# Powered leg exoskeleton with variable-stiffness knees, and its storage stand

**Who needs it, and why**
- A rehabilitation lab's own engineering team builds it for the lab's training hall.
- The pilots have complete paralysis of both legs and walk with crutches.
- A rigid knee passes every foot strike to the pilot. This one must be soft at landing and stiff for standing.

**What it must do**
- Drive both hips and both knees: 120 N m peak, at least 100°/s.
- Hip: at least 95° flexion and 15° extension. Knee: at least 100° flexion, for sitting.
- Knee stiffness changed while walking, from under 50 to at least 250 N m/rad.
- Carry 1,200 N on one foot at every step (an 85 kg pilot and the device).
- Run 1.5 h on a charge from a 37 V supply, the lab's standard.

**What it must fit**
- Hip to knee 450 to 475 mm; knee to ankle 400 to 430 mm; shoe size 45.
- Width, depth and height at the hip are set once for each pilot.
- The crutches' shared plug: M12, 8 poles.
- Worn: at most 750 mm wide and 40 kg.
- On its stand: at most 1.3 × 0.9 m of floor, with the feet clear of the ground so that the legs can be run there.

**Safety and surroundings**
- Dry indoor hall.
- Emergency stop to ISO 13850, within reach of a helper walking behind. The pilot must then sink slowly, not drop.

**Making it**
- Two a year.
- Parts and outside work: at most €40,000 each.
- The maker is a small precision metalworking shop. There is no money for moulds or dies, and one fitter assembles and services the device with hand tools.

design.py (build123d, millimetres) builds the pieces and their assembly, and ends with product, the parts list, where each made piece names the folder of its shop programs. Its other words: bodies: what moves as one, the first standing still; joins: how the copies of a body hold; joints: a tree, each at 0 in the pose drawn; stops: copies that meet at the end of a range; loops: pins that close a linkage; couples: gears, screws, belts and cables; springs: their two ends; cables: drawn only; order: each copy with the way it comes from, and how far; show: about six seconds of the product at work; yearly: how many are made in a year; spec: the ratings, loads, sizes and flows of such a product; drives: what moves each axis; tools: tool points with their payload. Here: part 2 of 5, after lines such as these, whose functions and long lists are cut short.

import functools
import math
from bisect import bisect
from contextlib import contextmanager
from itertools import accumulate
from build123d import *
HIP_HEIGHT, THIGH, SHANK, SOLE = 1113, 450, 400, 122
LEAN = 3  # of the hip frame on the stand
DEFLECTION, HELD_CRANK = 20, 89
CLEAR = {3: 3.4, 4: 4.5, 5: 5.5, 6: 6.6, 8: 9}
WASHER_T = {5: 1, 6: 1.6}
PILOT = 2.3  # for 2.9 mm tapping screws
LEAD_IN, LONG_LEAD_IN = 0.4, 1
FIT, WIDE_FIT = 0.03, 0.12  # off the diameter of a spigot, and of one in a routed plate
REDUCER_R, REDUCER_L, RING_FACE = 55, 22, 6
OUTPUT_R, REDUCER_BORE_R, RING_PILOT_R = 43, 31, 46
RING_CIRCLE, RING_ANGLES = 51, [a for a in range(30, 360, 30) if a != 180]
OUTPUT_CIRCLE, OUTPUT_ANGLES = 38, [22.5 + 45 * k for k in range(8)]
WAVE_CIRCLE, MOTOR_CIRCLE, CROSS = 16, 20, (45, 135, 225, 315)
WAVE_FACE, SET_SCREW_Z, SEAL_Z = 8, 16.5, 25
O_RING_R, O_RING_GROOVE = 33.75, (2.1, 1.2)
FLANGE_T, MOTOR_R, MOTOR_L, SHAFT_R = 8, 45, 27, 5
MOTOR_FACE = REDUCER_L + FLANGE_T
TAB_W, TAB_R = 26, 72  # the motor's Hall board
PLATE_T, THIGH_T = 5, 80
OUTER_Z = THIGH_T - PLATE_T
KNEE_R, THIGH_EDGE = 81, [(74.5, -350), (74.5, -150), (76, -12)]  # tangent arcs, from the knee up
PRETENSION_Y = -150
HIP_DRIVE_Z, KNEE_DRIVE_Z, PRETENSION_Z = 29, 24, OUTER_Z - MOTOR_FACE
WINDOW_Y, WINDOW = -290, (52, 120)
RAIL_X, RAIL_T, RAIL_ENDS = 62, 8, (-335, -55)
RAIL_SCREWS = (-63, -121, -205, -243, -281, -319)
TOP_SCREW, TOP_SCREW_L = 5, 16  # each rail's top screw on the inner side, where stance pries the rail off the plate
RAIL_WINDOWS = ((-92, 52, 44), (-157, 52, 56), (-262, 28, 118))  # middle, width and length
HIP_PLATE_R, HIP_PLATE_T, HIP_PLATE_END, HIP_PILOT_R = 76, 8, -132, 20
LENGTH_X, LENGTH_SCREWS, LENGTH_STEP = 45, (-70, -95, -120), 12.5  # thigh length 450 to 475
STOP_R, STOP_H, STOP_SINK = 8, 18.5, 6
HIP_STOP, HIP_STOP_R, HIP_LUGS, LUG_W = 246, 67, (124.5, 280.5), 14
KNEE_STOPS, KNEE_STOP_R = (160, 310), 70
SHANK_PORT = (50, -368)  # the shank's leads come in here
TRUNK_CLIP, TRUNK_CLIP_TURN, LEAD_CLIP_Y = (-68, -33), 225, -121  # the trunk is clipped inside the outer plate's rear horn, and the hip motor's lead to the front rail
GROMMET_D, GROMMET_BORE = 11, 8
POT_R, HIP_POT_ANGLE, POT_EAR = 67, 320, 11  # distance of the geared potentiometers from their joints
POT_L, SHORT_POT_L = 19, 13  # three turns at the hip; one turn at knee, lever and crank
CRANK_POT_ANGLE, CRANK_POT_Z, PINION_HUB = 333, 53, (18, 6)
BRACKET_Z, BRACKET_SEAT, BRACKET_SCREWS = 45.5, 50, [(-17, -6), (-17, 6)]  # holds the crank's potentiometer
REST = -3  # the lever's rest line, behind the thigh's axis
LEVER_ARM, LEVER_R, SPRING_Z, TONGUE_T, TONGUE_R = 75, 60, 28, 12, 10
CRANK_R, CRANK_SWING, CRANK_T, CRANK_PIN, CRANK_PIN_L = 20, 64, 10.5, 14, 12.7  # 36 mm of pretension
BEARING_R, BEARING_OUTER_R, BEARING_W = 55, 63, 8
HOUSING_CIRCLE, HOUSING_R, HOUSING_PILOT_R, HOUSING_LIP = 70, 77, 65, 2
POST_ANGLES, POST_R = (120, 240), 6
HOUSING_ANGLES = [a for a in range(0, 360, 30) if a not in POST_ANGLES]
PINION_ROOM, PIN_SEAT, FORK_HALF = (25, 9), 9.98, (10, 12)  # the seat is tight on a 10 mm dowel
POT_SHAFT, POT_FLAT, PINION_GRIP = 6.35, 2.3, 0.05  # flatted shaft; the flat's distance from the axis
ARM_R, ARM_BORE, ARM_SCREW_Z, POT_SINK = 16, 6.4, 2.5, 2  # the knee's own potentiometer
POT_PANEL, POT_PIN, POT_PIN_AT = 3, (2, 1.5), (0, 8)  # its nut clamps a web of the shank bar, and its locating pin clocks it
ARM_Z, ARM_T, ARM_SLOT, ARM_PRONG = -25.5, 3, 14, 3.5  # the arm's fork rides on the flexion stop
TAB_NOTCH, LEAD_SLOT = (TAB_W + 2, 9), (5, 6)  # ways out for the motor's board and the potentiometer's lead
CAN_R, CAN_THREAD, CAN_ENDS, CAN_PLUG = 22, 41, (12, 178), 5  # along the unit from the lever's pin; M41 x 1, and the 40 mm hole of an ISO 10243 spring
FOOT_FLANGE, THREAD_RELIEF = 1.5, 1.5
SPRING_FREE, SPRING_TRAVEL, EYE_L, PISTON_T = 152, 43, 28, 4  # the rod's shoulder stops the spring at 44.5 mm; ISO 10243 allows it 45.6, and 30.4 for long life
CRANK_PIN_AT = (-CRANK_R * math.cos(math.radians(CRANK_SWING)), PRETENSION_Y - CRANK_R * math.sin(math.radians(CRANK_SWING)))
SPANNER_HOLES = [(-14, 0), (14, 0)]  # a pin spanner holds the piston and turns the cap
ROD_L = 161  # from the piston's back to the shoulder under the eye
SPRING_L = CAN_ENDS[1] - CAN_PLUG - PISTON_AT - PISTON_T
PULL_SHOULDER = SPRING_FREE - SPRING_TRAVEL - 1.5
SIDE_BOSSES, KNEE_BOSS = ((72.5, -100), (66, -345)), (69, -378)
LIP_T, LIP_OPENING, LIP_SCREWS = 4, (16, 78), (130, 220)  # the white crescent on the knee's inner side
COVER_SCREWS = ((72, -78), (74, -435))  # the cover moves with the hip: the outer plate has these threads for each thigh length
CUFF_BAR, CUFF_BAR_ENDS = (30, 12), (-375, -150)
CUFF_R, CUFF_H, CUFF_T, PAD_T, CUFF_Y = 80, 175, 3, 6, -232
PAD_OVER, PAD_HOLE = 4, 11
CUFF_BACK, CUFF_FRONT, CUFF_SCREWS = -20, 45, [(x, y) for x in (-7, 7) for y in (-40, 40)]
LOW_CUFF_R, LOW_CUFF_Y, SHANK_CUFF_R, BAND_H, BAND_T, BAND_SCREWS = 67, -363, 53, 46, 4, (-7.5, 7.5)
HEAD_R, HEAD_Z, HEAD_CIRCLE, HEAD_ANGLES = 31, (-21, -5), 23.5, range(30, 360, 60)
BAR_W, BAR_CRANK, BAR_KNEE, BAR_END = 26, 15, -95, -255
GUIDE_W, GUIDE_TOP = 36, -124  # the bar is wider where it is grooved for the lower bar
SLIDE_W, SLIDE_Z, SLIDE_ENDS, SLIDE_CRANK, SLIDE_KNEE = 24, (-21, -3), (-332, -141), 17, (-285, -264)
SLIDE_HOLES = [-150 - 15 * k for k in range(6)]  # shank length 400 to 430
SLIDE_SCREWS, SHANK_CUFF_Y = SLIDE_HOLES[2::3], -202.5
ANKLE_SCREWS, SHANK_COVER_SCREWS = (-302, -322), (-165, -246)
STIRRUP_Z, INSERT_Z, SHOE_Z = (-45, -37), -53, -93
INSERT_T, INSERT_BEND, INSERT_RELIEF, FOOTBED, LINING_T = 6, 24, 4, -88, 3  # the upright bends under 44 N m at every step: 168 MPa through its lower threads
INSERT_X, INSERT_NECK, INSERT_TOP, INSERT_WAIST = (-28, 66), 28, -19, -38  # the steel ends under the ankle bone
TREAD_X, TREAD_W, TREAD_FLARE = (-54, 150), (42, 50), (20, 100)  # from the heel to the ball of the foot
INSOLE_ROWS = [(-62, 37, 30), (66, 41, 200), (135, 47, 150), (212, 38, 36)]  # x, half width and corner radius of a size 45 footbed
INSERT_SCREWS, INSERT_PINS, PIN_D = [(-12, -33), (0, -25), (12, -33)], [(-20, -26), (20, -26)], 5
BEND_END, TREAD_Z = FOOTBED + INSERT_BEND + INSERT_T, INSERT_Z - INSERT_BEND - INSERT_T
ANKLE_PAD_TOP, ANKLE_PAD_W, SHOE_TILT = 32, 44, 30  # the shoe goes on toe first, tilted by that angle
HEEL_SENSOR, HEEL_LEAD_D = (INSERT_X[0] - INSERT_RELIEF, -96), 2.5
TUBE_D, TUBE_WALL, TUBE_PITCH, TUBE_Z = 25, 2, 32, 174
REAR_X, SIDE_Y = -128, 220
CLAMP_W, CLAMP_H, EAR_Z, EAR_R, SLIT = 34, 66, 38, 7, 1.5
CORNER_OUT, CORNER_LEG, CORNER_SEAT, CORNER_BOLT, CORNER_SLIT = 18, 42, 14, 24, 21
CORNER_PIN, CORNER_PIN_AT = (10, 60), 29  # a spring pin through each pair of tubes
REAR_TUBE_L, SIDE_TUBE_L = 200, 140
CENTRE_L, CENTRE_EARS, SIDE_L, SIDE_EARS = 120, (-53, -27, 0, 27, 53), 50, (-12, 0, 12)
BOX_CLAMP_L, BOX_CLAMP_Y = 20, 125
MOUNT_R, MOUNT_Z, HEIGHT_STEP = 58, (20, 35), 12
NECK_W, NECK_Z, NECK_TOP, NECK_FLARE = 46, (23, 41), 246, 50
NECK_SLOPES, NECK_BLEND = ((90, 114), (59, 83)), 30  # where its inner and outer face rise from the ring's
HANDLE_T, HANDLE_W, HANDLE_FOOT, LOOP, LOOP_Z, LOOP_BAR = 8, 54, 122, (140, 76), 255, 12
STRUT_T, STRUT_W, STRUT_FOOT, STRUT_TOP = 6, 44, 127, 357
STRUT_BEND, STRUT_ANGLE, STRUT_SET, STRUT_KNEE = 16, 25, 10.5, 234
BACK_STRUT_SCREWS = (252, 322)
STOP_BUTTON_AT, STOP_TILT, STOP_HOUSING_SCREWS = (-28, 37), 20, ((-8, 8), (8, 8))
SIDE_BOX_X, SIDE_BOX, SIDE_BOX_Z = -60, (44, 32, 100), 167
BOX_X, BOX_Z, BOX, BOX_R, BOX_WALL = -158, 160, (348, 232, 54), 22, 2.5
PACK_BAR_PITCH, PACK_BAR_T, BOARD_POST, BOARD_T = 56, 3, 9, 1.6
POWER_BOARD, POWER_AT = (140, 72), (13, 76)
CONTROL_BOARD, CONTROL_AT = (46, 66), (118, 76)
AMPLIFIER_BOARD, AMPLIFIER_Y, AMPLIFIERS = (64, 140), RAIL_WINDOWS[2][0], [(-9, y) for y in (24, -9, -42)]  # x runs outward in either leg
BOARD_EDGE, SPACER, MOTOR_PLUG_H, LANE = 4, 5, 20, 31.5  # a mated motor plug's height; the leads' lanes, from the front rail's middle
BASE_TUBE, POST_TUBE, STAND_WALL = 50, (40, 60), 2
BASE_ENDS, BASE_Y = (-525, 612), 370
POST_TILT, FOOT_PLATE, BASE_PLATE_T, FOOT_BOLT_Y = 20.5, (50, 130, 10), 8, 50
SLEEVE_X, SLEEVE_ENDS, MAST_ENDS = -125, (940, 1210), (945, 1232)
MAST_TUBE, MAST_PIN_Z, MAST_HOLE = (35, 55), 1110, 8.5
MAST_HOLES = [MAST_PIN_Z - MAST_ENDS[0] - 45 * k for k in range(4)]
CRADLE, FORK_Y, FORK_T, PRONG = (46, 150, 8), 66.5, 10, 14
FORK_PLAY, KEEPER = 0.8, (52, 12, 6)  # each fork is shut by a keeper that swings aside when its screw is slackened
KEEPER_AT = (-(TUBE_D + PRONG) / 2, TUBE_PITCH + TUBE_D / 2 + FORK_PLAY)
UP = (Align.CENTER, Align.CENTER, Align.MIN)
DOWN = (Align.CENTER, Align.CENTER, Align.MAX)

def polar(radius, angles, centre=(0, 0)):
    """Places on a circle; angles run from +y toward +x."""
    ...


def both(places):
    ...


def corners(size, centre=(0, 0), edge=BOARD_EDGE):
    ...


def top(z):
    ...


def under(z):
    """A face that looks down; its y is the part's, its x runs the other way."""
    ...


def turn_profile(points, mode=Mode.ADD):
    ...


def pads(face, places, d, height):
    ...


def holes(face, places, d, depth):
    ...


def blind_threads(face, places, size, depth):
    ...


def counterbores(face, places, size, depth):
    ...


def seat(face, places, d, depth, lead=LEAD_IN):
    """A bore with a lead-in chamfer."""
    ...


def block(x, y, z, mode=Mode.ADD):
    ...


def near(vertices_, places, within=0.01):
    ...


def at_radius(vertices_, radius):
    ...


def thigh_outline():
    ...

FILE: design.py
def make_sensor_bracket():
    """Hangs under the outer plate; the origin lies on the axis of the crank's potentiometer."""
    x = BRACKET_SCREWS[0][0]
    with BuildPart() as bracket:
        with BuildSketch(top(BRACKET_Z)) as shelf:
            Polygon((x - 5, -11), (10, -11), (10, 11), (x - 5, 11), align=None)
            fillet(shelf.vertices().group_by(Axis.X)[-1], 10)
            fillet(shelf.vertices().group_by(Axis.X)[0], 4)
        extrude(amount=OUTER_Z - BRACKET_Z)
        block((x + 5, 12), (-12, 12), (CRANK_POT_Z, OUTER_Z), Mode.SUBTRACT)
        holes(top(CRANK_POT_Z), [(0, 0)], 10, CRANK_POT_Z - BRACKET_Z)  # M10 x 0.75
        holes(top(OUTER_Z), BRACKET_SCREWS, CLEAR[4], OUTER_Z - BRACKET_Z)
        holes(top(BRACKET_SEAT), BRACKET_SCREWS, 7.5, BRACKET_SEAT - BRACKET_Z)
    return bracket.part


def make_stop():
    with BuildPart() as stop:
        turn_profile([(CLEAR[6] / 2, 0), (STOP_R - 0.5, 0), (STOP_R, 0.5), (STOP_R, STOP_H - 0.5), (STOP_R - 0.5, STOP_H), (5.5, STOP_H), (5.5, STOP_H - STOP_SINK), (CLEAR[6] / 2, STOP_H - STOP_SINK)])
    return stop.part


def make_flexion_stop():
    """Its neck guides the sensor arm's fork, and hides its screw."""
    high, shoulder, neck = -ARM_Z, -ARM_Z - ARM_T - 1, (ARM_SLOT - FIT) / 2
    with BuildPart() as stop:
        turn_profile([(CLEAR[6] / 2, 0), (STOP_R - 0.5, 0), (STOP_R, 0.5), (STOP_R, shoulder), (neck, shoulder), (neck, high - LEAD_IN), (neck - LEAD_IN, high), (5.5, high), (5.5, STOP_H), (CLEAR[6] / 2, STOP_H)])
    return stop.part


# ---- Knee


def make_lever():
    """Carries the knee drive; y points along its arm."""
    shoulder, face, high, c, journal = PLATE_T + BEARING_W, KNEE_DRIVE_Z + RING_FACE, SPRING_Z + TONGUE_T / 2, LEAD_IN, BEARING_R - 0.005
    with BuildPart() as lever:
        with BuildSketch(top(shoulder + 1)) as body_:
            Circle(LEVER_R)
            for way, angle in zip((1, -1), POST_ANGLES):  # lugs that meet the posts
                with Locations(Rot(0, 0, way * DEFLECTION - angle)), Locations((-way * (POST_R + 6), 0)):
                    Rectangle(12, HOUSING_R - 1, align=(Align.CENTER, Align.MIN))
            fillet([v for v in at_radius(body_.vertices(), LEVER_R) if abs(v.Y) > 0.1], 3.5)
        extrude(amount=high - shoulder - 1)
        with BuildSketch(top(SPRING_Z - TONGUE_T / 2)) as arms:
            Circle(LEVER_R)
            for y, r in ((LEVER_ARM, TONGUE_R), (-POT_R, 10)):
                with Locations((0, y)):
                    Circle(r)
                Polygon((-r, y), (-r, 0), (r, 0), (r, y), align=None)
            fillet([v for v in at_radius(arms.vertices(), LEVER_R) if abs(v.Y) > 1], 6.5)
        extrude(amount=TONGUE_T)
        turn_profile([(0, PLATE_T + 0.3), (journal - c, PLATE_T + 0.3), (journal, PLATE_T + 0.3 + c), (journal, shoulder), (BEARING_R + 2.5, shoulder), (BEARING_R + 2.5, shoulder + 1), (0, shoulder + 1)])
        holes(top(high), [(0, 0)], 2 * REDUCER_R + 0.6, high - face)
        seat(top(face), [(0, 0)], 2 * RING_PILOT_R, face)
        blind_threads(top(face), polar(RING_CIRCLE, RING_ANGLES), 4, 13)
        holes(top(SPRING_Z - TONGUE_T / 2 + 1), [(0, -POT_R)], 2 * PINION_ROOM[0], PINION_ROOM[1])
        holes(top(high), [(0, -POT_R)], 10, TONGUE_T)
        seat(top(high), [(0, LEVER_ARM)], 12, TONGUE_T)
    return lever.part


def make_lever_cap():
    """Carries the outer lever bearing; z = 0 lies on the motor flange."""
    c, high, journal = LEAD_IN, OUTER_Z - KNEE_DRIVE_Z - MOTOR_FACE, BEARING_R - 0.005
    with BuildPart() as cap:
        turn_profile([(RING_PILOT_R + c, 0), (BEARING_R + 2.5, 0), (BEARING_R + 2.5, high - BEARING_W), (journal, high - BEARING_W), (journal, high - LONG_LEAD_IN), (journal - LONG_LEAD_IN / 2, high), (RING_PILOT_R, high), (RING_PILOT_R, c)])
        holes(top(high), polar(RING_CIRCLE, RING_ANGLES), CLEAR[4], high)
        block((-TAB_NOTCH[0] / 2, TAB_NOTCH[0] / 2), (0, LEVER_R), (0, TAB_NOTCH[1]), Mode.SUBTRACT)
    return cap.part


def make_bearing_housing():
    """z = 0 lies on the plate."""
    c, pilot = LEAD_IN, HOUSING_PILOT_R - WIDE_FIT / 2
    with BuildPart() as housing:
        turn_profile([(BEARING_OUTER_R - 2.5, -HOUSING_LIP), (pilot - c, -HOUSING_LIP), (pilot, c - HOUSING_LIP), (pilot, 0), (HOUSING_R, 0), (HOUSING_R, BEARING_W - c), (HOUSING_R - c, BEARING_W),
                      (BEARING_OUTER_R + c, BEARING_W), (BEARING_OUTER_R, BEARING_W - c), (BEARING_OUTER_R, 0), (BEARING_OUTER_R - 2.5, 0)])
        holes(top(BEARING_W), polar(HOUSING_CIRCLE, HOUSING_ANGLES), 4, BEARING_W)
        holes(top(BEARING_W), both(polar(KNEE_STOP_R, [a - REST for a in KNEE_STOPS])), 6, BEARING_W)  # the knee stops of either leg
        seat(top(BEARING_W), polar(HOUSING_CIRCLE, POST_ANGLES), 8, BEARING_W)
    return housing.part


def make_stop_post():
    c, long, pin = LONG_LEAD_IN, OUTER_Z - PLATE_T - 2 * BEARING_W, 4 - FIT / 2
    with BuildPart() as post:
        turn_profile([(0, -7), (pin - c, -7), (pin, c - 7), (pin, 0), (POST_R, 0), (POST_R, long), (pin, long), (pin, long + 7 - c), (pin - c, long + 7), (0, long + 7)])
    return post.part


def make_sensor_arm():
    """Keeps the knee potentiometer's shaft from turning, and holds it in no other way: the fork slides on the flexion stop. z = 0 is its inner face."""
    half = ARM_SLOT / 2 + ARM_PRONG
    with BuildPart() as arm:
        with BuildSketch() as plan:
            Circle(ARM_R)
            with Locations((0, KNEE_STOP_R - 3)):
                Circle(half)
                Rectangle(2 * half, 9, align=(Align.CENTER, Align.MIN))
            Rectangle(8, KNEE_STOP_R, align=(Align.CENTER, Align.MIN))
            fillet([v for v in plan.vertices() if abs(abs(v.X) - 4) < 0.01 and 1 < v.Y < KNEE_STOP_R], 4.5)
            with Locations((0, KNEE_STOP_R + 8)):
                SlotCenterToCenter(20, ARM_SLOT, rotation=90, mode=Mode.SUBTRACT)
            fillet(plan.vertices().group_by(Axis.Y)[-1], 1.5)
        extrude(amount=ARM_T)
        pads(top(ARM_T), [(0, 0)], 2 * ARM_R, 6)
        seat(top(ARM_T + 6), [(0, 0)], ARM_BORE, ARM_T + 6)
        holes(Plane.XZ.offset(ARM_R), [(0, ARM_SCREW_Z)], 3, ARM_R)
        holes(Plane.XZ.offset(ARM_R), [(0, ARM_SCREW_Z)], CLEAR[3], 6)
    return arm.part


# ---- Spring unit: z runs from the lever's pin to the crank


def make_spring_tube():
    with BuildPart() as tube:
        a, b, bore, thread = *CAN_ENDS, CAN_R - 2, CAN_THREAD / 2
        turn_profile([(thread, a), (CAN_R, a), (CAN_R, b), (thread, b), (thread, b - CAN_PLUG - 1), (bore, b - CAN_PLUG - 1), (bore, a + CAN_PLUG + 1), (thread, a + CAN_PLUG + 1)])
    return tube.part


def make_spring_foot():
    a, thread, root = CAN_ENDS[0], CAN_THREAD / 2, CAN_ENDS[0] - FOOT_FLANGE
    with BuildPart() as foot:
        turn_profile([(0, root), (CAN_R - 0.5, root), (CAN_R - 0.5, a), (thread - 0.8, a), (thread - 0.8, a + THREAD_RELIEF), (thread, a + THREAD_RELIEF), (thread, a + CAN_PLUG - 0.6), (thread - 0.6, a + CAN_PLUG), (0, a + CAN_PLUG)])
        with BuildSketch(Plane.XZ):
            Circle(FORK_HALF[0])
            Rectangle(2 * FORK_HALF[0], root, align=(Align.CENTER, Align.MIN))
        extrude(amount=FORK_HALF[1], both=True)
        block((-CAN_R, CAN_R), (-TONGUE_T / 2 - 0.1, TONGUE_T / 2 + 0.1), (-CAN_R, root), Mode.SUBTRACT)
        holes(Plane.XZ.offset(FORK_HALF[1]), [(0, 0)], PIN_SEAT, 2 * FORK_HALF[1])
    return foot.part


def make_spring_cap():
    """Screwed in flush with the tube's end."""
    a, b, thread = CAN_ENDS[1] - CAN_PLUG, CAN_ENDS[1], CAN_THREAD / 2
    with BuildPart() as cap:
        turn_profile([(5, a), (thread - 0.6, a), (thread, a + 0.6), (thread, b), (5, b)])
        holes(top(b), SPANNER_HOLES, 4, 3)
    return cap.part


def make_pull_rod():
    """z = 0 is the piston's back."""
    shoulder, piston = PISTON_T + PULL_SHOULDER, CAN_R - 2.2
    with BuildPart() as rod:
        turn_profile([(0, 0), (piston - 0.5, 0), (piston, 0.5), (piston, PISTON_T), (9.5, PISTON_T), (9.5, PISTON_T + 6), (7, PISTON_T + 10), (7, shoulder), (4.97, shoulder), (4.97, ROD_L), (3.2, ROD_L), (3.2, ROD_L + 2.5), (4, ROD_L + 2.5), (4, ROD_L + 12.2), (3.2, ROD_L + 13), (1.45, ROD_L + 13), (0, ROD_L + 10.5)])
        holes(top(PISTON_T), SPANNER_HOLES, 4, PISTON_T)
    return rod.part


def make_rod_eye():
    with BuildPart() as eye:
        with BuildSketch(top(-TONGUE_T / 2)) as plan:
            Circle(12.5)
            Rectangle(16, EYE_L, align=(Align.CENTER, Align.MAX))
            fillet([v for v in at_radius(plan.vertices(), 12.5) if v.Y < -1], 6.5)
        extrude(amount=TONGUE_T)
        seat(top(TONGUE_T / 2), [(0, 0)], CRANK_PIN + 2, TONGUE_T)
        holes(Plane.XZ.offset(EYE_L), [(0, 0)], 8, 16)
        holes(Plane.XZ.offset(EYE_L), [(0, 0)], 6.8, EYE_L - 4)
    return eye.part


# ---- Thigh

KNEE = (0, -THIGH)
HOUSING_SCREWS = polar(HOUSING_CIRCLE, [REST + a for a in HOUSING_ANGLES], KNEE)
FRONT_RAIL_HOLES, REAR_RAIL_HOLES = ([(x, y) for y in RAIL_SCREWS] for x in (RAIL_X, -RAIL_X))
RAIL_HOLES = FRONT_RAIL_HOLES + REAR_RAIL_HOLES
TOP_RAIL_HOLES = [FRONT_RAIL_HOLES[0], REAR_RAIL_HOLES[0]]
CRANK_POT = polar(POT_R, [CRANK_POT_ANGLE], (0, PRETENSION_Y))[0]
BRACKET_HOLES = [(CRANK_POT[0] + x, CRANK_POT[1] + y) for x, y in BRACKET_SCREWS]
COVER_HOLES = both([(x, y + k * LENGTH_STEP) for x, y in COVER_SCREWS for k in range(3)])
SHELL_HOLES = both([*SIDE_BOSSES, KNEE_BOSS])
CUFF_HOLES = [(x, CUFF_Y + y) for x, y in CUFF_SCREWS] + [(x, LOW_CUFF_Y) for x in BAND_SCREWS]
LENGTH_HOLES = both([(LENGTH_X, LENGTH_SCREWS[-1] + k * LENGTH_STEP) for k in range(7)])


def make_right_inner_plate():
    with BuildPart() as plate:
        with BuildSketch() as plan:
            add(thigh_outline())
            Circle(OUTPUT_R + 3, mode=Mode.SUBTRACT)
            fillet(plan.vertices().group_by(Axis.Y)[-1], 4)
        extrude(amount=PLATE_T)
        face = top(PLATE_T)
        seat(face, [KNEE], 2 * HOUSING_PILOT_R, HOUSING_LIP + 0.2)
        holes(face, [KNEE], 2 * HEAD_R + 2, PLATE_T)
        with BuildSketch(face):  # lightening pockets
            with Locations(*both([(35, -290)])):
                RectangleRounded(38, 130, 8)
        extrude(amount=-3, mode=Mode.SUBTRACT)
        holes(face, RAIL_HOLES + HOUSING_SCREWS, CLEAR[4], PLATE_T)
        holes(face, TOP_RAIL_HOLES, CLEAR[TOP_SCREW], PLATE_T)
        holes(face, SHELL_HOLES, CLEAR[3], PLATE_T)
        holes(face, LENGTH_HOLES, CLEAR[5], PLATE_T)
        holes(face, CUFF_HOLES, 5, PLATE_T)
        holes(face, polar(KNEE_STOP_R, KNEE_STOPS, KNEE), CLEAR[6], PLATE_T)
        holes(face, polar(KNEE_R - 6, LIP_SCREWS, KNEE), 3, PLATE_T)
        holes(face, [CRANK_PIN_AT], 20, PLATE_T)  # takes a stepped mandrel that holds the rod's eye for the crank pin, and then the pin's screw
        holes(face, [SHANK_PORT], GROMMET_D, PLATE_T)  # leads from the shank
    return plate.part


def make_left_inner_plate():
    with BuildPart() as plate:
        add(mirror(make_right_inner_plate(), Plane.YZ, mode=Mode.PRIVATE))
    return plate.part


def make_outer_plate():
    with BuildPart() as plate:
        with BuildSketch() as plan:
            add(thigh_outline())
            Circle(REDUCER_R + 2, mode=Mode.SUBTRACT)
            Polygon((0, -45), (90, -45), (90, 0), (0, 0), align=None, mode=Mode.SUBTRACT)
            fillet([v for v in plan.vertices() if v.Y > -46], 4)
            with Locations((0, WINDOW_Y)):
                Ellipse(WINDOW[0] / 2, WINDOW[1] / 2, mode=Mode.SUBTRACT)
            with Locations((0, PRETENSION_Y + TAB_R - 15)):
                RectangleRounded(TAB_W + 4, 44, 5, mode=Mode.SUBTRACT)
        extrude(amount=PLATE_T)
        face = top(PLATE_T)
        holes(face, [KNEE], 2 * HOUSING_PILOT_R, PLATE_T)
        holes(face, [(0, PRETENSION_Y)], 2 * RING_PILOT_R, PLATE_T)
        holes(face, polar(RING_CIRCLE, RING_ANGLES, (0, PRETENSION_Y)) + BRACKET_HOLES + [TRUNK_CLIP], 4, PLATE_T)
        holes(face, RAIL_HOLES + HOUSING_SCREWS, CLEAR[4], PLATE_T)
        holes(face, SHELL_HOLES, CLEAR[3], PLATE_T)
        holes(face, COVER_HOLES, 3, PLATE_T)
    return plate.part


def make_hip_plate():
    """Slides between the rails to set the thigh's length."""
    half = RAIL_X - RAIL_T / 2 - 0.1
    with BuildPart() as plate:
        with BuildSketch() as plan:
            Circle(HIP_PLATE_R)
            Rectangle(2 * half, -HIP_PLATE_END, align=(Align.CENTER, Align.MAX))
            fillet([v for v in plan.vertices() if v.Y < -1], 5)
            with Locations((0, -95)):
                RectangleRounded(56, 44, 10, mode=Mode.SUBTRACT)
        extrude(amount=HIP_PLATE_T)
        face = top(HIP_PLATE_T)
        holes(face, [(0, 0)], 2 * HIP_PILOT_R, HIP_PLATE_T)
        holes(face, polar(OUTPUT_CIRCLE, OUTPUT_ANGLES), CLEAR[4], HIP_PLATE_T)
        holes(face, polar(HIP_STOP_R, [HIP_STOP]), 6, HIP_PLATE_T)
        holes(face, both([(LENGTH_X, y) for y in LENGTH_SCREWS]), 5, HIP_PLATE_T)
    return plate.part


def make_rail():
    """Lies flat: x outward across the thigh's thickness, y along it."""
    half = (OUTER_Z - PLATE_T) / 2
    with BuildPart() as rail:
        with BuildSketch():
            Polygon((-half, RAIL_ENDS[0]), (half, RAIL_ENDS[0]), (half, RAIL_ENDS[1]), (-half, RAIL_ENDS[1]), align=None)
            for y, wide, long in RAIL_WINDOWS:
                with Locations((0, y)):
                    RectangleRounded(wide, long, 8, mode=Mode.SUBTRACT)
        extrude(amount=RAIL_T / 2, both=True)
        inner, outer = (Plane((way * half, 0, 0), x_dir=(0, 1, 0), z_dir=(way, 0, 0)) for way in (-1, 1))
        row = [(y, 0) for y in RAIL_SCREWS]
        for edge, spots in ((inner, row[1:]), (outer, row)):
            blind_threads(edge, spots, 4, 9)
        blind_threads(inner, row[:1], TOP_SCREW, TOP_SCREW_L - PLATE_T + 2)
        holes(top(RAIL_T / 2), [(0, LEAD_CLIP_Y)], 4, RAIL_T)
        holes(top(RAIL_T / 2), corners(AMPLIFIER_BOARD, (0, AMPLIFIER_Y)) + corners(CONTROL_BOARD, (0, AMPLIFIER_Y)), 3, RAIL_T)
    return rail.part


def make_cuff_bar():
    with BuildPart() as bar:
        with BuildSketch():
            with Locations((0, sum(CUFF_BAR_ENDS) / 2)):
                RectangleRounded(CUFF_BAR[0], CUFF_BAR_ENDS[1] - CUFF_BAR_ENDS[0], 5)
        extrude(amount=CUFF_BAR[1])
        holes(top(CUFF_BAR[1]), CUFF_HOLES, CLEAR[5], CUFF_BAR[1])
    return bar.part


def horseshoe(radius, thick, high, front=CUFF_FRONT, centre=CUFF_R, corner=20):
    """A cuff, open to the front: x forward, y inward from the outer face of the cuff's shell, z up."""
    with BuildPart() as cuff:
        with BuildSketch():
            for r, mode in ((radius, Mode.ADD), (radius - thick, Mode.SUBTRACT)):
                with Locations((CUFF_BACK, centre)):
                    Circle(r, mode=mode)
                    Rectangle(2 * radius, 2 * r, align=(Align.MIN, Align.CENTER), mode=mode)
                if mode == Mode.ADD:
                    split(bisect_by=Plane.YZ.offset(front), keep=Keep.BOTTOM)
        extrude(amount=high / 2, both=True)
        fillet(cuff.edges().filter_by(Axis.Y).group_by(Axis.X)[-1], corner)
    return cuff.part


def make_upper_cuff():
    with BuildPart() as cuff:
        add(horseshoe(CUFF_R, CUFF_T, CUFF_H))
        holes(Plane.XZ, CUFF_SCREWS, CLEAR[5], CUFF_T)
    return cuff.part


def make_cuff_pad():
    with BuildPart() as pad:
        add(horseshoe(CUFF_R - CUFF_T, PAD_T, CUFF_H + PAD_OVER, CUFF_FRONT + PAD_OVER))
        holes(Plane.XZ, CUFF_SCREWS, PAD_HOLE, CUFF_T + PAD_T + 1)
    return pad.part


# ---- Shank and foot


def cranked(ends, faces, knee, shift):
    """A bar's side view: it runs down between two faces, and shifts outward between the two heights of its knee."""
    (low, high), (inner, outer) = ends, faces
    lag = math.copysign((outer - inner) * 0.4, shift)
    with BuildSketch(Plane.YZ) as side:
        Polygon((high, inner), (high, outer), (knee[1] + lag / 2, outer), (knee[0] + lag / 2, outer + shift), (low, outer + shift), (low, inner + shift), (knee[0] - lag / 2, inner + shift), (knee[1] - lag / 2, inner), align=None)
        fillet([v for v in side.vertices() if low < v.X < high], 9)
    return side.sketch

def make_shank_bar():
    inner, outer = HEAD_Z
    with BuildPart() as bar:
        with BuildSketch(top(inner)) as head:
            Circle(HEAD_R)
            Rectangle(BAR_W, 60, align=(Align.CENTER, Align.MAX))
            fillet([v for v in at_radius(head.vertices(), HEAD_R) if v.Y < -1], 12)
        extrude(amount=outer - inner)
        extrude(cranked((BAR_END, -50), HEAD_Z, (BAR_KNEE - BAR_CRANK - 3, BAR_KNEE - 3), BAR_CRANK), BAR_W / 2, both=True)
        with BuildSketch(top(inner + BAR_CRANK)):
            Polygon(*[(way * w / 2, y) for way in (1, -1) for w, y in ((BAR_W, GUIDE_TOP), (GUIDE_W, GUIDE_TOP - 20), (GUIDE_W, BAR_END))[::way]], align=None)
        extrude(amount=outer - inner)
        pads(top(outer), [(0, 0)], 30 - FIT, 2)
        chamfer(bar.edges().filter_by(GeomType.CIRCLE).filter_by_position(Axis.Z, outer + 1.9, outer + 2.1), LEAD_IN)
        holes(under(inner), [(0, 0)], 33, 6)
        holes(top(outer + 2), [(0, 0)], 23, 2 + POT_SINK)
        holes(under(inner), [(0, 0)], 24, outer - inner - POT_SINK - POT_PANEL)  # takes a socket for the potentiometer's nut
        holes(top(outer - POT_SINK), [(0, 0)], 10.2, POT_PANEL)
        holes(top(outer - POT_SINK), [POT_PIN_AT], POT_PIN[0] + 0.1, POT_PANEL)
        counterbores(under(inner), polar(HEAD_CIRCLE, HEAD_ANGLES), 5, outer - inner)
        with BuildSketch(top(SLIDE_Z[1])):  # guides the lower bar
            with Locations((0, BAR_END)):
                RectangleRounded(SLIDE_W + 0.2, 2 * (SLIDE_ENDS[1] - BAR_END + 7), 6.5)
        extrude(amount=-5, mode=Mode.SUBTRACT)
        holes(top(outer + BAR_CRANK), [(0, y) for y in SLIDE_SCREWS], CLEAR[6], outer - inner)
        holes(top(outer + BAR_CRANK), [(0, y) for y in SHANK_COVER_SCREWS], 4, outer - inner)
    return bar.part


def make_lower_bar():
    with BuildPart() as bar:
        extrude(cranked(SLIDE_ENDS, SLIDE_Z, SLIDE_KNEE, -SLIDE_CRANK), SLIDE_W / 2, both=True)
        holes(top(SLIDE_Z[1]), [(0, y) for y in SLIDE_HOLES], 6, SLIDE_Z[1] - SLIDE_Z[0])
        holes(top(SLIDE_Z[1] - SLIDE_CRANK), [(0, y) for y in ANKLE_SCREWS], CLEAR[6], SLIDE_Z[1] - SLIDE_Z[0])
    return bar.part


def upright_outline():
    """The insert's side view above its bend; it flares toward the tread."""
    (back, front), neck = INSERT_X, INSERT_NECK
    with BuildSketch() as outline:
        Polygon((back, BEND_END), (front, BEND_END), (front, BEND_END + 8), (neck, INSERT_WAIST), (neck, INSERT_TOP), (back, INSERT_TOP), align=None)
        fillet(outline.vertices().group_by(Axis.Y)[-1], 6)
        fillet(near(outline.vertices(), [(front, BEND_END + 8), (neck, INSERT_WAIST)]), 10)
    return outline.sketch


def tread_outline():
    """Seen from above: x forward, y inward from the end of the insert's bend."""
    (heel, ball), (narrow, wide) = TREAD_X, TREAD_W
    with BuildSketch() as outline:
        Polygon((heel, 0), (ball, 0), (ball, wide), (TREAD_FLARE[1], wide), (TREAD_FLARE[0], narrow), (heel, narrow), align=None)
        fillet(near(outline.vertices(), [(heel, 0)]), 12)
        fillet(near(outline.vertices(), [(ball, 0), (ball, wide), (heel, narrow)]), 24)
        with Locations((INSERT_X[0] - INSERT_RELIEF, 0), (INSERT_X[1] + INSERT_RELIEF, 0)):  # the bend runs out into these
            Circle(INSERT_RELIEF, mode=Mode.SUBTRACT)
    return outline.sketch


TREAD = Plane((0, FOOTBED, TREAD_Z), x_dir=(1, 0, 0), z_dir=(0, 1, 0))


def make_right_shoe_insert():
    with BuildPart() as insert:
        extrude(top(INSERT_Z) * upright_outline(), INSERT_T, dir=(0, 0, -1))
        with BuildSketch(Plane.YZ.offset(INSERT_X[0])), Locations((BEND_END, TREAD_Z)):
            Circle(INSERT_BEND + INSERT_T)
            Circle(INSERT_BEND, mode=Mode.SUBTRACT)
            Rectangle(40, 40, align=(Align.MAX, Align.MIN), mode=Mode.INTERSECT)
        extrude(amount=INSERT_X[1] - INSERT_X[0])
        extrude(TREAD * tread_outline(), INSERT_T, dir=(0, 1, 0))
        holes(top(INSERT_Z), INSERT_SCREWS, 6, INSERT_T)
        holes(top(INSERT_Z), INSERT_PINS, PIN_D, INSERT_T)
    return insert.part


def make_left_shoe_insert():
    with BuildPart() as insert:
        add(mirror(make_right_shoe_insert(), Plane.YZ, mode=Mode.PRIVATE))
    return insert.part


def footbed_outline():
    with BuildSketch() as outline:
        Polygon(*[(x, way * half) for way in (-1, 1) for x, half, _ in INSOLE_ROWS[::-way]], align=None)
        for x, half, radius in INSOLE_ROWS:
            fillet(near(outline.vertices(), [(x, -half), (x, half)]), radius)
    return outline.sketch


def lining_outline():
    """The whole footbed in the tread's axes, less the insert's bend."""
    with BuildSketch() as outline:
        with Locations((0, TREAD_Z - SHOE_Z)):
            add(footbed_outline())
        with Locations((INSERT_X[0], 0)):
            Rectangle(INSERT_X[1] - INSERT_X[0], 40, align=(Align.MIN, Align.MAX), mode=Mode.SUBTRACT)
    return outline.sketch


def make_insole_filler():
    """Lies round the tread, flush with it; the heel sensor's lead leaves through the gap behind the bend."""
    with BuildPart() as filler:
        with BuildSketch():
            add(lining_outline())
            add(tread_outline(), mode=Mode.SUBTRACT)
            with Locations((HEEL_SENSOR[0], INSERT_RELIEF)):
                Rectangle(2 * INSERT_RELIEF, 40, align=(Align.CENTER, Align.MAX), mode=Mode.SUBTRACT)
        extrude(amount=INSERT_T)
    return filler.part


def make_insole():
    """Covers tread and filler from heel to toe and from side to side."""
    with BuildPart() as insole:
        with BuildSketch():
            add(lining_outline())
            with Locations((HEEL_SENSOR[0], TREAD_Z - INSERT_Z + INSERT_T)):  # the lead rises here, behind the upright
                Rectangle(2 * INSERT_RELIEF, 10, align=(Align.CENTER, Align.MAX), mode=Mode.SUBTRACT)
        extrude(amount=LINING_T)
    return insole.part


def make_bend_pad():
    """Lines the insert's bend, from the insole to the ankle pad; z runs along the bend's axis."""
    with BuildPart() as pad:
        with BuildSketch():
            Circle(INSERT_BEND)
            Circle(INSERT_BEND - LINING_T, mode=Mode.SUBTRACT)
            Rectangle(INSERT_BEND, INSERT_BEND, align=(Align.MIN, Align.MAX), mode=Mode.INTERSECT)
        extrude(amount=INSERT_X[1] - INSERT_X[0])
    return pad.part


def ankle_pad_outline():
    (back, front), half = INSERT_X, ANKLE_PAD_W / 2
    with BuildSketch() as outline:
        Polygon((back, BEND_END), (front, BEND_END), (front, BEND_END + 9), (INSERT_NECK + 2, INSERT_WAIST + 2), (INSERT_NECK + 2, INSERT_TOP + 2), (half, ANKLE_PAD_TOP), (-half, ANKLE_PAD_TOP), (back, INSERT_TOP + 2), align=None)
        fillet(outline.vertices().group_by(Axis.Y)[-1], 15)
    return outline.sketch


def make_ankle_pad():
    """Lines the insert, and rises past it between the ankle bone and the joint."""
    with BuildPart() as pad:
        extrude(ankle_pad_outline(), LINING_T)
    return pad.part


# ---- Hip frame

TUBES = (-TUBE_PITCH / 2, TUBE_PITCH / 2)


def frame_tube(length):
    """z = 0 lies on its seat in the corner, where a pin runs through it along x."""
    with BuildPart() as tube:
        Cylinder(TUBE_D / 2, length, align=UP)
        holes(top(length), [(0, 0)], TUBE_D - 2 * TUBE_WALL, length)
        holes(Plane.YZ.offset(TUBE_D / 2), [(0, CORNER_PIN_AT - CORNER_SEAT)], CORNER_PIN[0], TUBE_D)
    return tube.part


def make_rear_tube():
    return frame_tube(REAR_TUBE_L)


def make_side_tube():
    return frame_tube(SIDE_TUBE_L)


def clamp(length, ears, back=CLAMP_W / 2):
    """A slit clamp for both tubes, which run along x; y is up, and the screws come from +z."""
    with BuildPart() as body_:
        with BuildSketch(top(-back)) as plan:
            Rectangle(length, CLAMP_H)
            for left, right in ears:
                with Locations(((left + right) / 2, 0)):
                    RectangleRounded(right - left + 2 * EAR_R, 2 * (EAR_Z + EAR_R), EAR_R - 0.5)
            if inside := [v for v in plan.vertices() if abs(abs(v.Y) - CLAMP_H / 2) < 0.01 and abs(v.X) < length / 2 - 6]:
                fillet(inside, 5.2)
        extrude(amount=back + CLAMP_W / 2)
        holes(Plane.YZ.offset(length / 2), [(y, 0) for y in TUBES], TUBE_D, length)
        for way in (-1, 1):
            block((-length, length), (way * TUBE_PITCH / 2, way * CLAMP_H), (-SLIT / 2, SLIT / 2), Mode.SUBTRACT)
    return body_.part


def ear_screws(along):
    return [(x, way * EAR_Z) for x in along for way in (-1, 1)]


def clamp_holes(along, size, back=CLAMP_W / 2):
    holes(top(CLAMP_W / 2), ear_screws(along), CLEAR[size], CLAMP_W / 2)
    if back > CLAMP_W / 2:
        blind_threads(top(0), ear_screws(along), size, 15)
    else:
        holes(top(0), ear_screws(along), size, back)


def make_centre_clamp():
    with BuildPart() as body_:
        a, b = CENTRE_EARS[3:]
        add(clamp(CENTRE_L, [(-b, -b), (-a, a), (b, b)]))
        clamp_holes([x for x in CENTRE_EARS if x], 5)  # these screws come from the front, clear of the box and the back strut
        blind_threads(top(CLAMP_W / 2), ear_screws([0]), 5, 12)  # back strut
    return body_.part


def make_side_clamp():
    with BuildPart() as body_:
        add(clamp(SIDE_L, [(EAR_R - SIDE_L / 2, SIDE_L / 2 - EAR_R)]))
        clamp_holes(SIDE_EARS[::2], 6)
        clamp_holes([0], 5)  # side strut
    return body_.part


def make_box_clamp():
    back = REAR_X - BOX_X
    with BuildPart() as body_:
        add(clamp(BOX_CLAMP_L, [(EAR_R - BOX_CLAMP_L / 2, BOX_CLAMP_L / 2 - EAR_R)], back))
        clamp_holes([0], 5, back)
        blind_threads(under(-back), [(0, y) for y in TUBES], 5, 12)
    return body_.part


CORNER_PINS = [(CORNER_PIN_AT, 0), (0, CORNER_PIN_AT)]


def make_corner():
    """Four tubes leave along +x and +y. Two pins carry their push and pull, and one bolt draws both slits shut to take up their play."""
    o, leg = CORNER_OUT, CORNER_LEG
    with BuildPart() as corner:
        with BuildSketch() as plan:
            Polygon((-o, leg), (-o, 0), (0, -o), (leg, -o), (leg, o), (o, leg), align=None)
            fillet(plan.vertices(), 2)
        extrude(amount=CLAMP_H / 2, both=True)
        seat(Plane.YZ.offset(leg), [(0, z) for z in TUBES], TUBE_D, leg - CORNER_SEAT)
        seat(Plane.XZ.offset(-leg).reverse(), [(0, z) for z in TUBES], TUBE_D, leg - CORNER_SEAT)
        with Locations(*[Location((leg / 2 + o / 2, leg / 2 + o / 2, z), (0, 0, 45)) for z in TUBES]):
            Box(2 * CORNER_SLIT, 4 * leg, SLIT, mode=Mode.SUBTRACT)
        bolt = [(CORNER_BOLT, CORNER_BOLT)]
        holes(top(CLAMP_H / 2), bolt, 8, CLAMP_H)
        holes(top(CLAMP_H / 2), bolt, CLEAR[8], CLAMP_H / 2 + TUBE_PITCH / 2)
        holes(top(CLAMP_H / 2), CORNER_PINS, CORNER_PIN[0], CLAMP_H)
        blind_threads(top(CLAMP_H / 2), STOP_HOUSING_SCREWS, 4, 9)
    return corner.part


MOUNT_HOLES = [(x, TUBE_Z + y) for x, y in ear_screws(SIDE_EARS[::2])]


def make_right_hip_mount():
    """The neck flares into the ring and deepens above the reducer; its spare holes raise the hip frame, and the lower four lie behind the side clamp."""
    (low, high), (inner, outer), half = MOUNT_Z, NECK_Z, NECK_W / 2
    pot = polar(POT_R, [HIP_POT_ANGLE])
    slopes = [*zip(NECK_SLOPES[0], (low, inner))], [*zip(NECK_SLOPES[1], (high, outer))]
    with BuildPart() as mount:
        with BuildSketch(top(low)) as ring:
            Circle(MOUNT_R)
            RectangleRounded(NECK_W, NECK_TOP, 6, align=(Align.CENTER, Align.MIN))
            fillet(near(ring.vertices(), both([(half, math.sqrt(MOUNT_R ** 2 - half ** 2))])), NECK_FLARE)
            for angle, way in zip(HIP_LUGS, (1, -1)):  # each lug meets the stop with its square flank
                with Locations(Rot(0, 0, -angle)):
                    Polygon((way * LUG_W / 2, 40), (way * LUG_W / 2, 73), (-way * 2, 73), (-way * (34 if way > 0 else 16), 40), align=None)
            fillet([v for v in ring.vertices() if math.hypot(v.X, v.Y) > 70 and abs(v.X) > half + 1], 2)
            fillet([v for v in at_radius(ring.vertices(), MOUNT_R) if 0.1 < abs(v.Y) and v.Y < 35], 4.5)
        extrude(amount=outer - low)
        with BuildSketch(Plane.YZ) as side:
            Polygon((-2 * MOUNT_R, low), *slopes[0], (NECK_TOP + 1, inner), (NECK_TOP + 1, outer), *slopes[1][::-1], (-2 * MOUNT_R, high), align=None)
            fillet(near(side.vertices(), slopes[0] + slopes[1]), NECK_BLEND)
        extrude(amount=2 * MOUNT_R, both=True, mode=Mode.INTERSECT)
        with BuildSketch(top(inner)) as ear:  # carries the potentiometer
            add(ring.sketch_local)
            with Locations(*pot):
                Circle(POT_EAR)
            fillet([v for v in ear.vertices() if abs(math.dist((v.X, v.Y), pot[0]) - POT_EAR) < 0.01 and math.hypot(v.X, v.Y) < POT_R - 3], POT_EAR)
        extrude(amount=high - inner)
        seat(top(high), [(0, 0)], 2 * RING_PILOT_R, high - low)
        holes(top(high), polar(RING_CIRCLE, RING_ANGLES), 4, high - low)
        holes(top(high), pot, 10, high - inner)  # M10 x 0.75
        holes(top(outer), [(x, y + k * HEIGHT_STEP) for x, y in MOUNT_HOLES for k in range(3)], CLEAR[6], outer - inner)
    return mount.part


def make_left_hip_mount():
    with BuildPart() as mount:
        add(mirror(make_right_hip_mount(), Plane.YZ, mode=Mode.PRIVATE))
    return mount.part


def make_handle():
    half = HANDLE_W / 2
    with BuildPart() as handle:
        with BuildSketch() as plan:
            with Locations((0, LOOP_Z)):
                Ellipse(LOOP[0] / 2, LOOP[1] / 2)
            Polygon((-half, HANDLE_FOOT), (half, HANDLE_FOOT), (half, LOOP_Z), (-half, LOOP_Z), align=None)
            fillet([v for v in plan.vertices() if abs(abs(v.X) - half) < 0.01 and v.Y > HANDLE_FOOT + 1], 40)
            fillet(plan.vertices().group_by(Axis.Y)[0], 5)
            with Locations((0, LOOP_Z)):
                Ellipse(LOOP[0] / 2 - LOOP_BAR, LOOP[1] / 2 - LOOP_BAR, mode=Mode.SUBTRACT)
        extrude(amount=HANDLE_T)
        holes(top(HANDLE_T), MOUNT_HOLES, CLEAR[6], HANDLE_T)
    return handle.part


STRUT_HOLES = [(x, TUBE_Z + y) for x, y in ear_screws([0])]
STRUT_SLOTS, STRUT_SLOT = both([(10, STRUT_TOP - 38)]), (58, 10)


def make_back_strut():
    with BuildPart() as strut:
        with BuildSketch():
            with Locations((0, (STRUT_FOOT + STRUT_TOP) / 2)):
                RectangleRounded(STRUT_W, STRUT_TOP - STRUT_FOOT, 6)
        extrude(amount=STRUT_T)
        holes(top(STRUT_T), STRUT_HOLES, CLEAR[5], STRUT_T)
        holes(top(STRUT_T), [(0, y) for y in BACK_STRUT_SCREWS], 5, STRUT_T)
    return strut.part


def make_side_strut():
    """z = 0 lies on the side clamp; the top is set in toward the waist."""
    rise, lag = STRUT_SET / math.tan(math.radians(STRUT_ANGLE)), STRUT_T * math.tan(math.radians(STRUT_ANGLE / 2))
    tight = [(STRUT_KNEE - lag, STRUT_T), (STRUT_KNEE + rise, STRUT_SET)]
    wide = [(STRUT_KNEE, 0), (STRUT_KNEE + rise - lag, STRUT_SET + STRUT_T)]
    with BuildPart() as strut:
        with BuildSketch(Plane.YZ) as side:
            Polygon((STRUT_FOOT, 0), wide[0], tight[1], (STRUT_TOP, STRUT_SET), (STRUT_TOP, STRUT_SET + STRUT_T), wide[1], tight[0], (STRUT_FOOT, STRUT_T), align=None)
            fillet(near(side.vertices(), tight), STRUT_BEND)
            fillet(near(side.vertices(), wide), STRUT_BEND + STRUT_T)
        extrude(amount=STRUT_W / 2, both=True)
        ends = strut.edges().filter_by(Axis.Z).group_by(Axis.Y)
        fillet(ends[0] + ends[-1], 8)
        holes(top(STRUT_T), STRUT_HOLES, CLEAR[5], STRUT_T)
        with BuildSketch():
            with Locations(*STRUT_SLOTS):
                SlotOverall(*STRUT_SLOT, rotation=90)
        extrude(amount=STRUT_SET + STRUT_T, mode=Mode.SUBTRACT)
    return strut.part


STOP_PANEL = Pos(0, *STOP_BUTTON_AT) * Rot(90 - STOP_TILT, 0, 0)


def make_stop_housing():
    """Stands on the right corner: x forward, y inward, z up."""
    panel = Plane(STOP_PANEL)
    with BuildPart() as housing:
        with Locations(panel):
            Cylinder(17, 42, align=DOWN)
        block((-14, 14), (-4, 16), (0, 14))
        holes(panel, [(0, 0)], 16.2, 3)
        holes(panel.offset(-2), [(0, 0)], 29, 50)
        holes(top(70), STOP_HOUSING_SCREWS, CLEAR[4], 70)
        holes(top(70), STOP_HOUSING_SCREWS, 8, 65)
    return housing.part


def saddle(thick):
    """Half of the box on the right side tubes, which run along x; z = 0 is the tubes' plane."""
    with BuildPart() as half:
        with BuildSketch(top(0.5)):
            with Locations((0, SIDE_BOX_Z - TUBE_Z)):
                RectangleRounded(SIDE_BOX[0], SIDE_BOX[2], 3)
        extrude(amount=thick - 0.5)
        holes(Plane.YZ.offset(SIDE_BOX[0]), [(y, 0) for y in TUBES], TUBE_D, 2 * SIDE_BOX[0])
    return half.part


SADDLE_SCREWS = [(x, y) for x in (-15, 15) for y in (-36, 36)]


def make_side_box():
    low = SIDE_BOX_Z - TUBE_Z - SIDE_BOX[2] / 2
    with BuildPart() as box:
        add(saddle(SIDE_BOX[1]))
        chamfer(box.edges().group_by(Axis.Z)[-1], 1)
        block((-10, 10), (low + 2.5, -31), (0, SIDE_BOX[1] - 3), Mode.SUBTRACT)
        holes(Plane.XZ.offset(-low), [(0, SIDE_BOX[1] / 2)], 12.3, 3)
        holes(under(0.5), SADDLE_SCREWS, PILOT, 14)
    return box.part


def make_side_box_saddle():
    with BuildPart() as half:
        add(saddle(16))
        holes(top(16), SADDLE_SCREWS, CLEAR[3], 16)
        holes(top(16), SADDLE_SCREWS, 6.4, 12)
        holes(top(16), [(0, -42)], 7, 16)
    return half.part


# ---- In the box


def make_pack_bar():
    with BuildPart() as bar:
        with BuildSketch():
            SlotOverall(PACK_BAR_PITCH + 14, 14, rotation=90)
        extrude(amount=PACK_BAR_T)
        holes(top(PACK_BAR_T), [(0, way * PACK_BAR_PITCH / 2) for way in (-1, 1)], CLEAR[3], PACK_BAR_T)
    return bar.part


def bare_board(size):
    with BuildPart() as board:
        Box(*size, BOARD_T, align=UP)
        holes(top(BOARD_T), corners(size), 3.2, BOARD_T)
    return board.part


def make_power_board():
    return bare_board(POWER_BOARD)


def make_control_board():
    return bare_board(CONTROL_BOARD)


def make_right_amplifier_board():
    return bare_board(AMPLIFIER_BOARD)


def make_left_amplifier_board():  # its parts lie mirrored
    return bare_board(AMPLIFIER_BOARD)


# ---- Stand


def stand_tube(size, length):
    with BuildPart() as tube:
        with BuildSketch():
            RectangleRounded(*size, 2 * STAND_WALL)
            RectangleRounded(size[0] - 2 * STAND_WALL, size[1] - 2 * STAND_WALL, STAND_WALL, mode=Mode.SUBTRACT)
        extrude(amount=length)
    return tube.part


def make_stand_foot():
    return stand_tube((BASE_TUBE, BASE_TUBE), BASE_ENDS[1] - BASE_ENDS[0])


def make_stand_crossbar():
    long = 2 * BASE_Y - BASE_TUBE
    with BuildPart() as bar:
        add(stand_tube((BASE_TUBE, BASE_TUBE), long))
        holes(Plane.XZ.offset(BASE_TUBE / 2), [(0, long / 2 + way * FOOT_BOLT_Y) for way in (-1, 1)], CLEAR[8], STAND_WALL)
    return bar.part


POST_FOOT = (BASE_ENDS[0] + BASE_TUBE / 2, BASE_TUBE + BASE_PLATE_T + FOOT_PLATE[2])
POST_L = (SLEEVE_X - POST_TUBE[0] / 2 - POST_FOOT[0]) / math.sin(math.radians(POST_TILT))
FRAME = Pos(0, 0, HIP_HEIGHT) * Rot(0, LEAN, 0)
LOWER_TUBE = (FRAME * Pos(REAR_X, 0, TUBE_Z + TUBES[0])).position
KEEPER_SEAT = Rot(0, 0, -LEAN) * Pos(*KEEPER_AT) * Rot(-90, 0, 0)


def make_stand_post():
    """Stands level on its plate, and is mitred against the sleeve."""
    leaning = Rot(0, -POST_TILT, 0)
    with BuildPart() as post:
        add(Pos(0, 0, -20) * stand_tube(POST_TUBE, POST_L + 100))
        split(bisect_by=Plane(leaning))
        split(bisect_by=Plane(Pos(0, 0, POST_L) * leaning * Rot(0, -90, 0)))
    return post.part


def foot_plate(thick, bore):
    with BuildPart() as plate:
        with BuildSketch():
            RectangleRounded(*FOOT_PLATE[:2], 5)
        extrude(amount=thick)
        holes(top(thick), [(0, way * FOOT_BOLT_Y) for way in (-1, 1)], bore, thick)
    return plate.part


def make_base_plate():
    return foot_plate(BASE_PLATE_T, 8)


def make_post_plate():
    return foot_plate(FOOT_PLATE[2], CLEAR[8])


def make_stand_sleeve():
    with BuildPart() as sleeve:
        add(stand_tube(POST_TUBE, SLEEVE_ENDS[1] - SLEEVE_ENDS[0]))
        holes(Plane.XZ.offset(POST_TUBE[1] / 2), [(0, MAST_PIN_Z - SLEEVE_ENDS[0])], MAST_HOLE, POST_TUBE[1])
    return sleeve.part


def make_stand_mast():
    with BuildPart() as mast:
        add(stand_tube(MAST_TUBE, MAST_ENDS[1] - MAST_ENDS[0]))
        holes(Plane.XZ.offset(MAST_TUBE[1] / 2), [(0, z) for z in MAST_HOLES], MAST_HOLE, MAST_TUBE[1])
    return mast.part


def make_cradle():
    with BuildPart() as cradle:
        with BuildSketch():
            RectangleRounded(*CRADLE[:2], 5)
        extrude(amount=CRADLE[2])
    return cradle.part


def make_fork():
    """Takes both rear tubes; the origin is the middle of the lower one."""
    drop = LOWER_TUBE.Z - MAST_ENDS[1] - CRADLE[2]
    with BuildPart() as fork:
        with BuildSketch():
            with Locations(Rot(0, 0, -LEAN)):
                RectangleRounded(TUBE_D + 2 * PRONG, 2 * KEEPER_AT[1], 1)
                with Locations((0, TUBE_PITCH + FORK_PLAY / 2)):
                    SlotCenterToCenter(2 * TUBE_PITCH, TUBE_D + FORK_PLAY, rotation=90, mode=Mode.SUBTRACT)
            split(bisect_by=Plane.XZ.offset(drop), keep=Keep.BOTTOM)
        extrude(amount=FORK_T / 2, both=True)
        blind_threads(Plane(KEEPER_SEAT), [(0, 0)], 5, 12)
    return fork.part


def make_keeper():
    with BuildPart() as keeper:
        with BuildSketch():
            with Locations(((KEEPER[0] - KEEPER[1]) / 2, 0)):
                SlotOverall(*KEEPER[:2])
        extrude(amount=KEEPER[2])
        holes(top(KEEPER[2]), [(0, 0)], CLEAR[5], KEEPER[2])
    return keeper.part


# ---- Bought parts


def o_ring_groove(face, way):
    (wide, deep) = O_RING_GROOVE
    turn_profile([(O_RING_R - wide / 2, face), (O_RING_R + wide / 2, face), (O_RING_R + wide / 2, face + way * deep), (O_RING_R - wide / 2, face + way * deep)], Mode.SUBTRACT)


def make_reducer_ring():
    """Hat-shaped flexspline on the outer ring of the crossed roller bearing."""
    bore, pilot = OUTPUT_R + 0.2, RING_PILOT_R - FIT / 2
    with BuildPart() as ring:
        turn_profile([(bore, RING_FACE - 2), (pilot, RING_FACE - 2), (pilot, RING_FACE), (REDUCER_R, RING_FACE), (REDUCER_R, REDUCER_L), (REDUCER_BORE_R, REDUCER_L), (REDUCER_BORE_R, 19.8),
                      (30.2, 19.8), (30.2, 2), (30.9, 2), (30.9, 19), (bore, 19), (bore, 15.2), (bore + 2.8, 12.4), (bore, 9.6)])
        o_ring_groove(REDUCER_L, -1)
        holes(top(REDUCER_L), polar(RING_CIRCLE, RING_ANGLES), CLEAR[4], REDUCER_L)
    return ring.part


def make_reducer_output():
    """Circular spline on the bearing's inner ring."""
    with BuildPart() as output:
        turn_profile([(REDUCER_BORE_R, 0), (OUTPUT_R, 0), (OUTPUT_R, 9.6), (OUTPUT_R + 2.8, 12.4), (OUTPUT_R, 15.2), (OUTPUT_R, 18.6), (REDUCER_BORE_R, 18.6)])
        o_ring_groove(0, 1)
        blind_threads(under(0), polar(OUTPUT_CIRCLE, OUTPUT_ANGLES), 4, 10)
    return output.part


def make_wave_generator():
    with BuildPart() as generator:
        turn_profile([(12, 5), (21, 5), (21, 2), (30.1, 2), (30.1, WAVE_FACE), (12, WAVE_FACE)])
        holes(top(WAVE_FACE), polar(WAVE_CIRCLE, CROSS), CLEAR[3], 3)
    return generator.part


def make_motor_stator():
    bore, pilot = SHAFT_R + 0.05, 14 - FIT / 2
    with BuildPart() as stator:
        turn_profile([(bore, MOTOR_FACE - 1.8), (pilot, MOTOR_FACE - 1.8), (pilot, MOTOR_FACE), (44, MOTOR_FACE), (44, MOTOR_FACE + 6), (39, MOTOR_FACE + 6), (39, MOTOR_FACE + 22), (bore, MOTOR_FACE + 22)])
        blind_threads(under(MOTOR_FACE), polar(MOTOR_CIRCLE, CROSS), 5, 10)
    return stator.part


def make_motor_rotor():
    end, shaft = MOTOR_FACE + MOTOR_L, SHAFT_R - 0.01
    with BuildPart() as rotor:
        turn_profile([(0, 7), (shaft - 0.5, 7), (shaft, 7.5), (shaft, end - 4.8), (39.6, end - 4.8), (39.6, MOTOR_FACE + 8.2), (MOTOR_R, MOTOR_FACE + 8.2), (MOTOR_R, end - 1.5), (MOTOR_R - 1.5, end),
                      (19, end), (18, end - 0.8), (17, end), (5, end), (5, end - 1), (0, end - 1)])
        block((-SHAFT_R, SHAFT_R), (SHAFT_R - 0.5, SHAFT_R), (7, 21), Mode.SUBTRACT)  # flat
    return rotor.part


def make_motor_board():
    with BuildPart() as board:
        with BuildSketch(top(MOTOR_FACE + 6)):
            Circle(44)
            RectangleRounded(TAB_W, TAB_R, 3, align=(Align.CENTER, Align.MIN))
            Circle(39.05, mode=Mode.SUBTRACT)
        extrude(amount=BOARD_T)
        block((-10, 10), (TAB_R - 12, TAB_R - 1), (MOTOR_FACE + 1, MOTOR_FACE + 6))  # keyed 8-pin plug
    return board.part


def make_o_ring():
    with BuildPart() as ring:
        Torus(O_RING_R, 0.75)
    return ring.part


def bush(bore, outer, long):
    with BuildPart() as ring:
        Cylinder(outer / 2, long, align=UP)
        holes(top(long), [(0, 0)], bore, long)
    return ring.part


def make_shaft_seal():
    with BuildPart() as seal:
        turn_profile([(6, 0), (8.5, 0), (8.5, 3), (7.6, 3), (7.6, 1), (6.4, 1), (5.6, 2.8), (SHAFT_R - 0.01, 2.4)])
    return seal.part


def make_bearing_outer_ring():
    middle, half = (BEARING_R + BEARING_OUTER_R) / 2, BEARING_W / 2
    with BuildPart() as ring:
        turn_profile([(middle + 0.1, 0), (BEARING_OUTER_R - 0.3, 0), (BEARING_OUTER_R, 0.3), (BEARING_OUTER_R, BEARING_W - 0.3), (BEARING_OUTER_R - 0.3, BEARING_W), (middle + 0.1, BEARING_W),
                      (middle + 0.1, half + 2), (middle + 2.1, half), (middle + 0.1, half - 2)])
    return ring.part


def make_bearing_inner_ring():
    middle, half = (BEARING_R + BEARING_OUTER_R) / 2, BEARING_W / 2
    with BuildPart() as ring:
        turn_profile([(BEARING_R + 0.3, 0), (middle, 0), (middle, half - 2), (middle + 2, half), (middle, half + 2), (middle, BEARING_W), (BEARING_R + 0.3, BEARING_W), (BEARING_R, BEARING_W - 0.3), (BEARING_R, 0.3)])
    return ring.part


def potentiometer_case(long):
    with BuildPart() as pot:
        turn_profile([(3.2, -8), (5, -8), (5, 0), (11, 0), (11, long - 1), (10, long), (0, long), (0, 5), (6, 5), (6, 2), (3.2, 2)])
        for x in (-5, 0, 5):
            block((x - 1, x + 1), (-5.3, -4.7), (long, long + 2.5))
    return pot.part


def make_potentiometer():
    return potentiometer_case(POT_L)


def make_single_turn_potentiometer():
    return potentiometer_case(SHORT_POT_L)


def make_knee_potentiometer():
    """Its wiper is at mid-track when the shaft's flat faces the locating pin. The knee turns it 18 to 132 degrees from there, and the track reaches 170."""
    with BuildPart() as pot:
        add(potentiometer_case(SHORT_POT_L))
        pads(under(0), [POT_PIN_AT], *POT_PIN)
    return pot.part


def make_potentiometer_nut():
    return ring_nut(10, 16, 5)


def make_potentiometer_shaft():
    """The wiper's hub keeps it in its case."""
    with BuildPart() as shaft:
        turn_profile([(0, -18), (2.8, -18), (POT_SHAFT / 2, -17.6), (POT_SHAFT / 2, 2.05), (5.8, 2.05), (5.8, 4.95), (0, 4.95)])
        block((-POT_SHAFT, POT_SHAFT), (-POT_SHAFT, -POT_FLAT), (-18, -8.5), Mode.SUBTRACT)
    return shaft.part


def make_knee_spring():
    return bush(20.4, 39, SPRING_L)


def spring_pin(d, long):
    """ISO 8752, drawn closed up in its hole; z = 0 is its outer end."""
    with BuildPart() as pin:
        Cylinder(d / 2, long, align=DOWN)
        chamfer(pin.edges().filter_by(GeomType.CIRCLE), 0.2 * d, 0.1 * d)
        holes(top(0), [(0, 0)], 0.6 * d, long)
        block((-0.06 * d, 0.06 * d), (-d, 0), (-long, 0), Mode.SUBTRACT)
    return pin.part


def make_corner_pin():
    return spring_pin(*CORNER_PIN)


def make_stirrup_pin():
    return spring_pin(PIN_D, STIRRUP_Z[1] - INSERT_Z + INSERT_T)


def make_lever_bush():
    return bush(10.04, 12, TONGUE_T)


def make_crank_bush():
    return bush(CRANK_PIN + 0.02, CRANK_PIN + 2, TONGUE_T)


def make_lever_pin():
    with BuildPart() as pin:
        turn_profile([(0, 0), (4, 0), (5, 1), (5, 23), (4, 24), (0, 24)])
    return pin.part


def make_crank_washer():
    return bush(5.3, 18, 1.5)


def make_spacer():
    return bush(3.2, 6, SPACER)


def make_washer():
    return bush(6.4, 12, WASHER_T[6])


def make_box_washer():
    return bush(5.3, 10, WASHER_T[5])
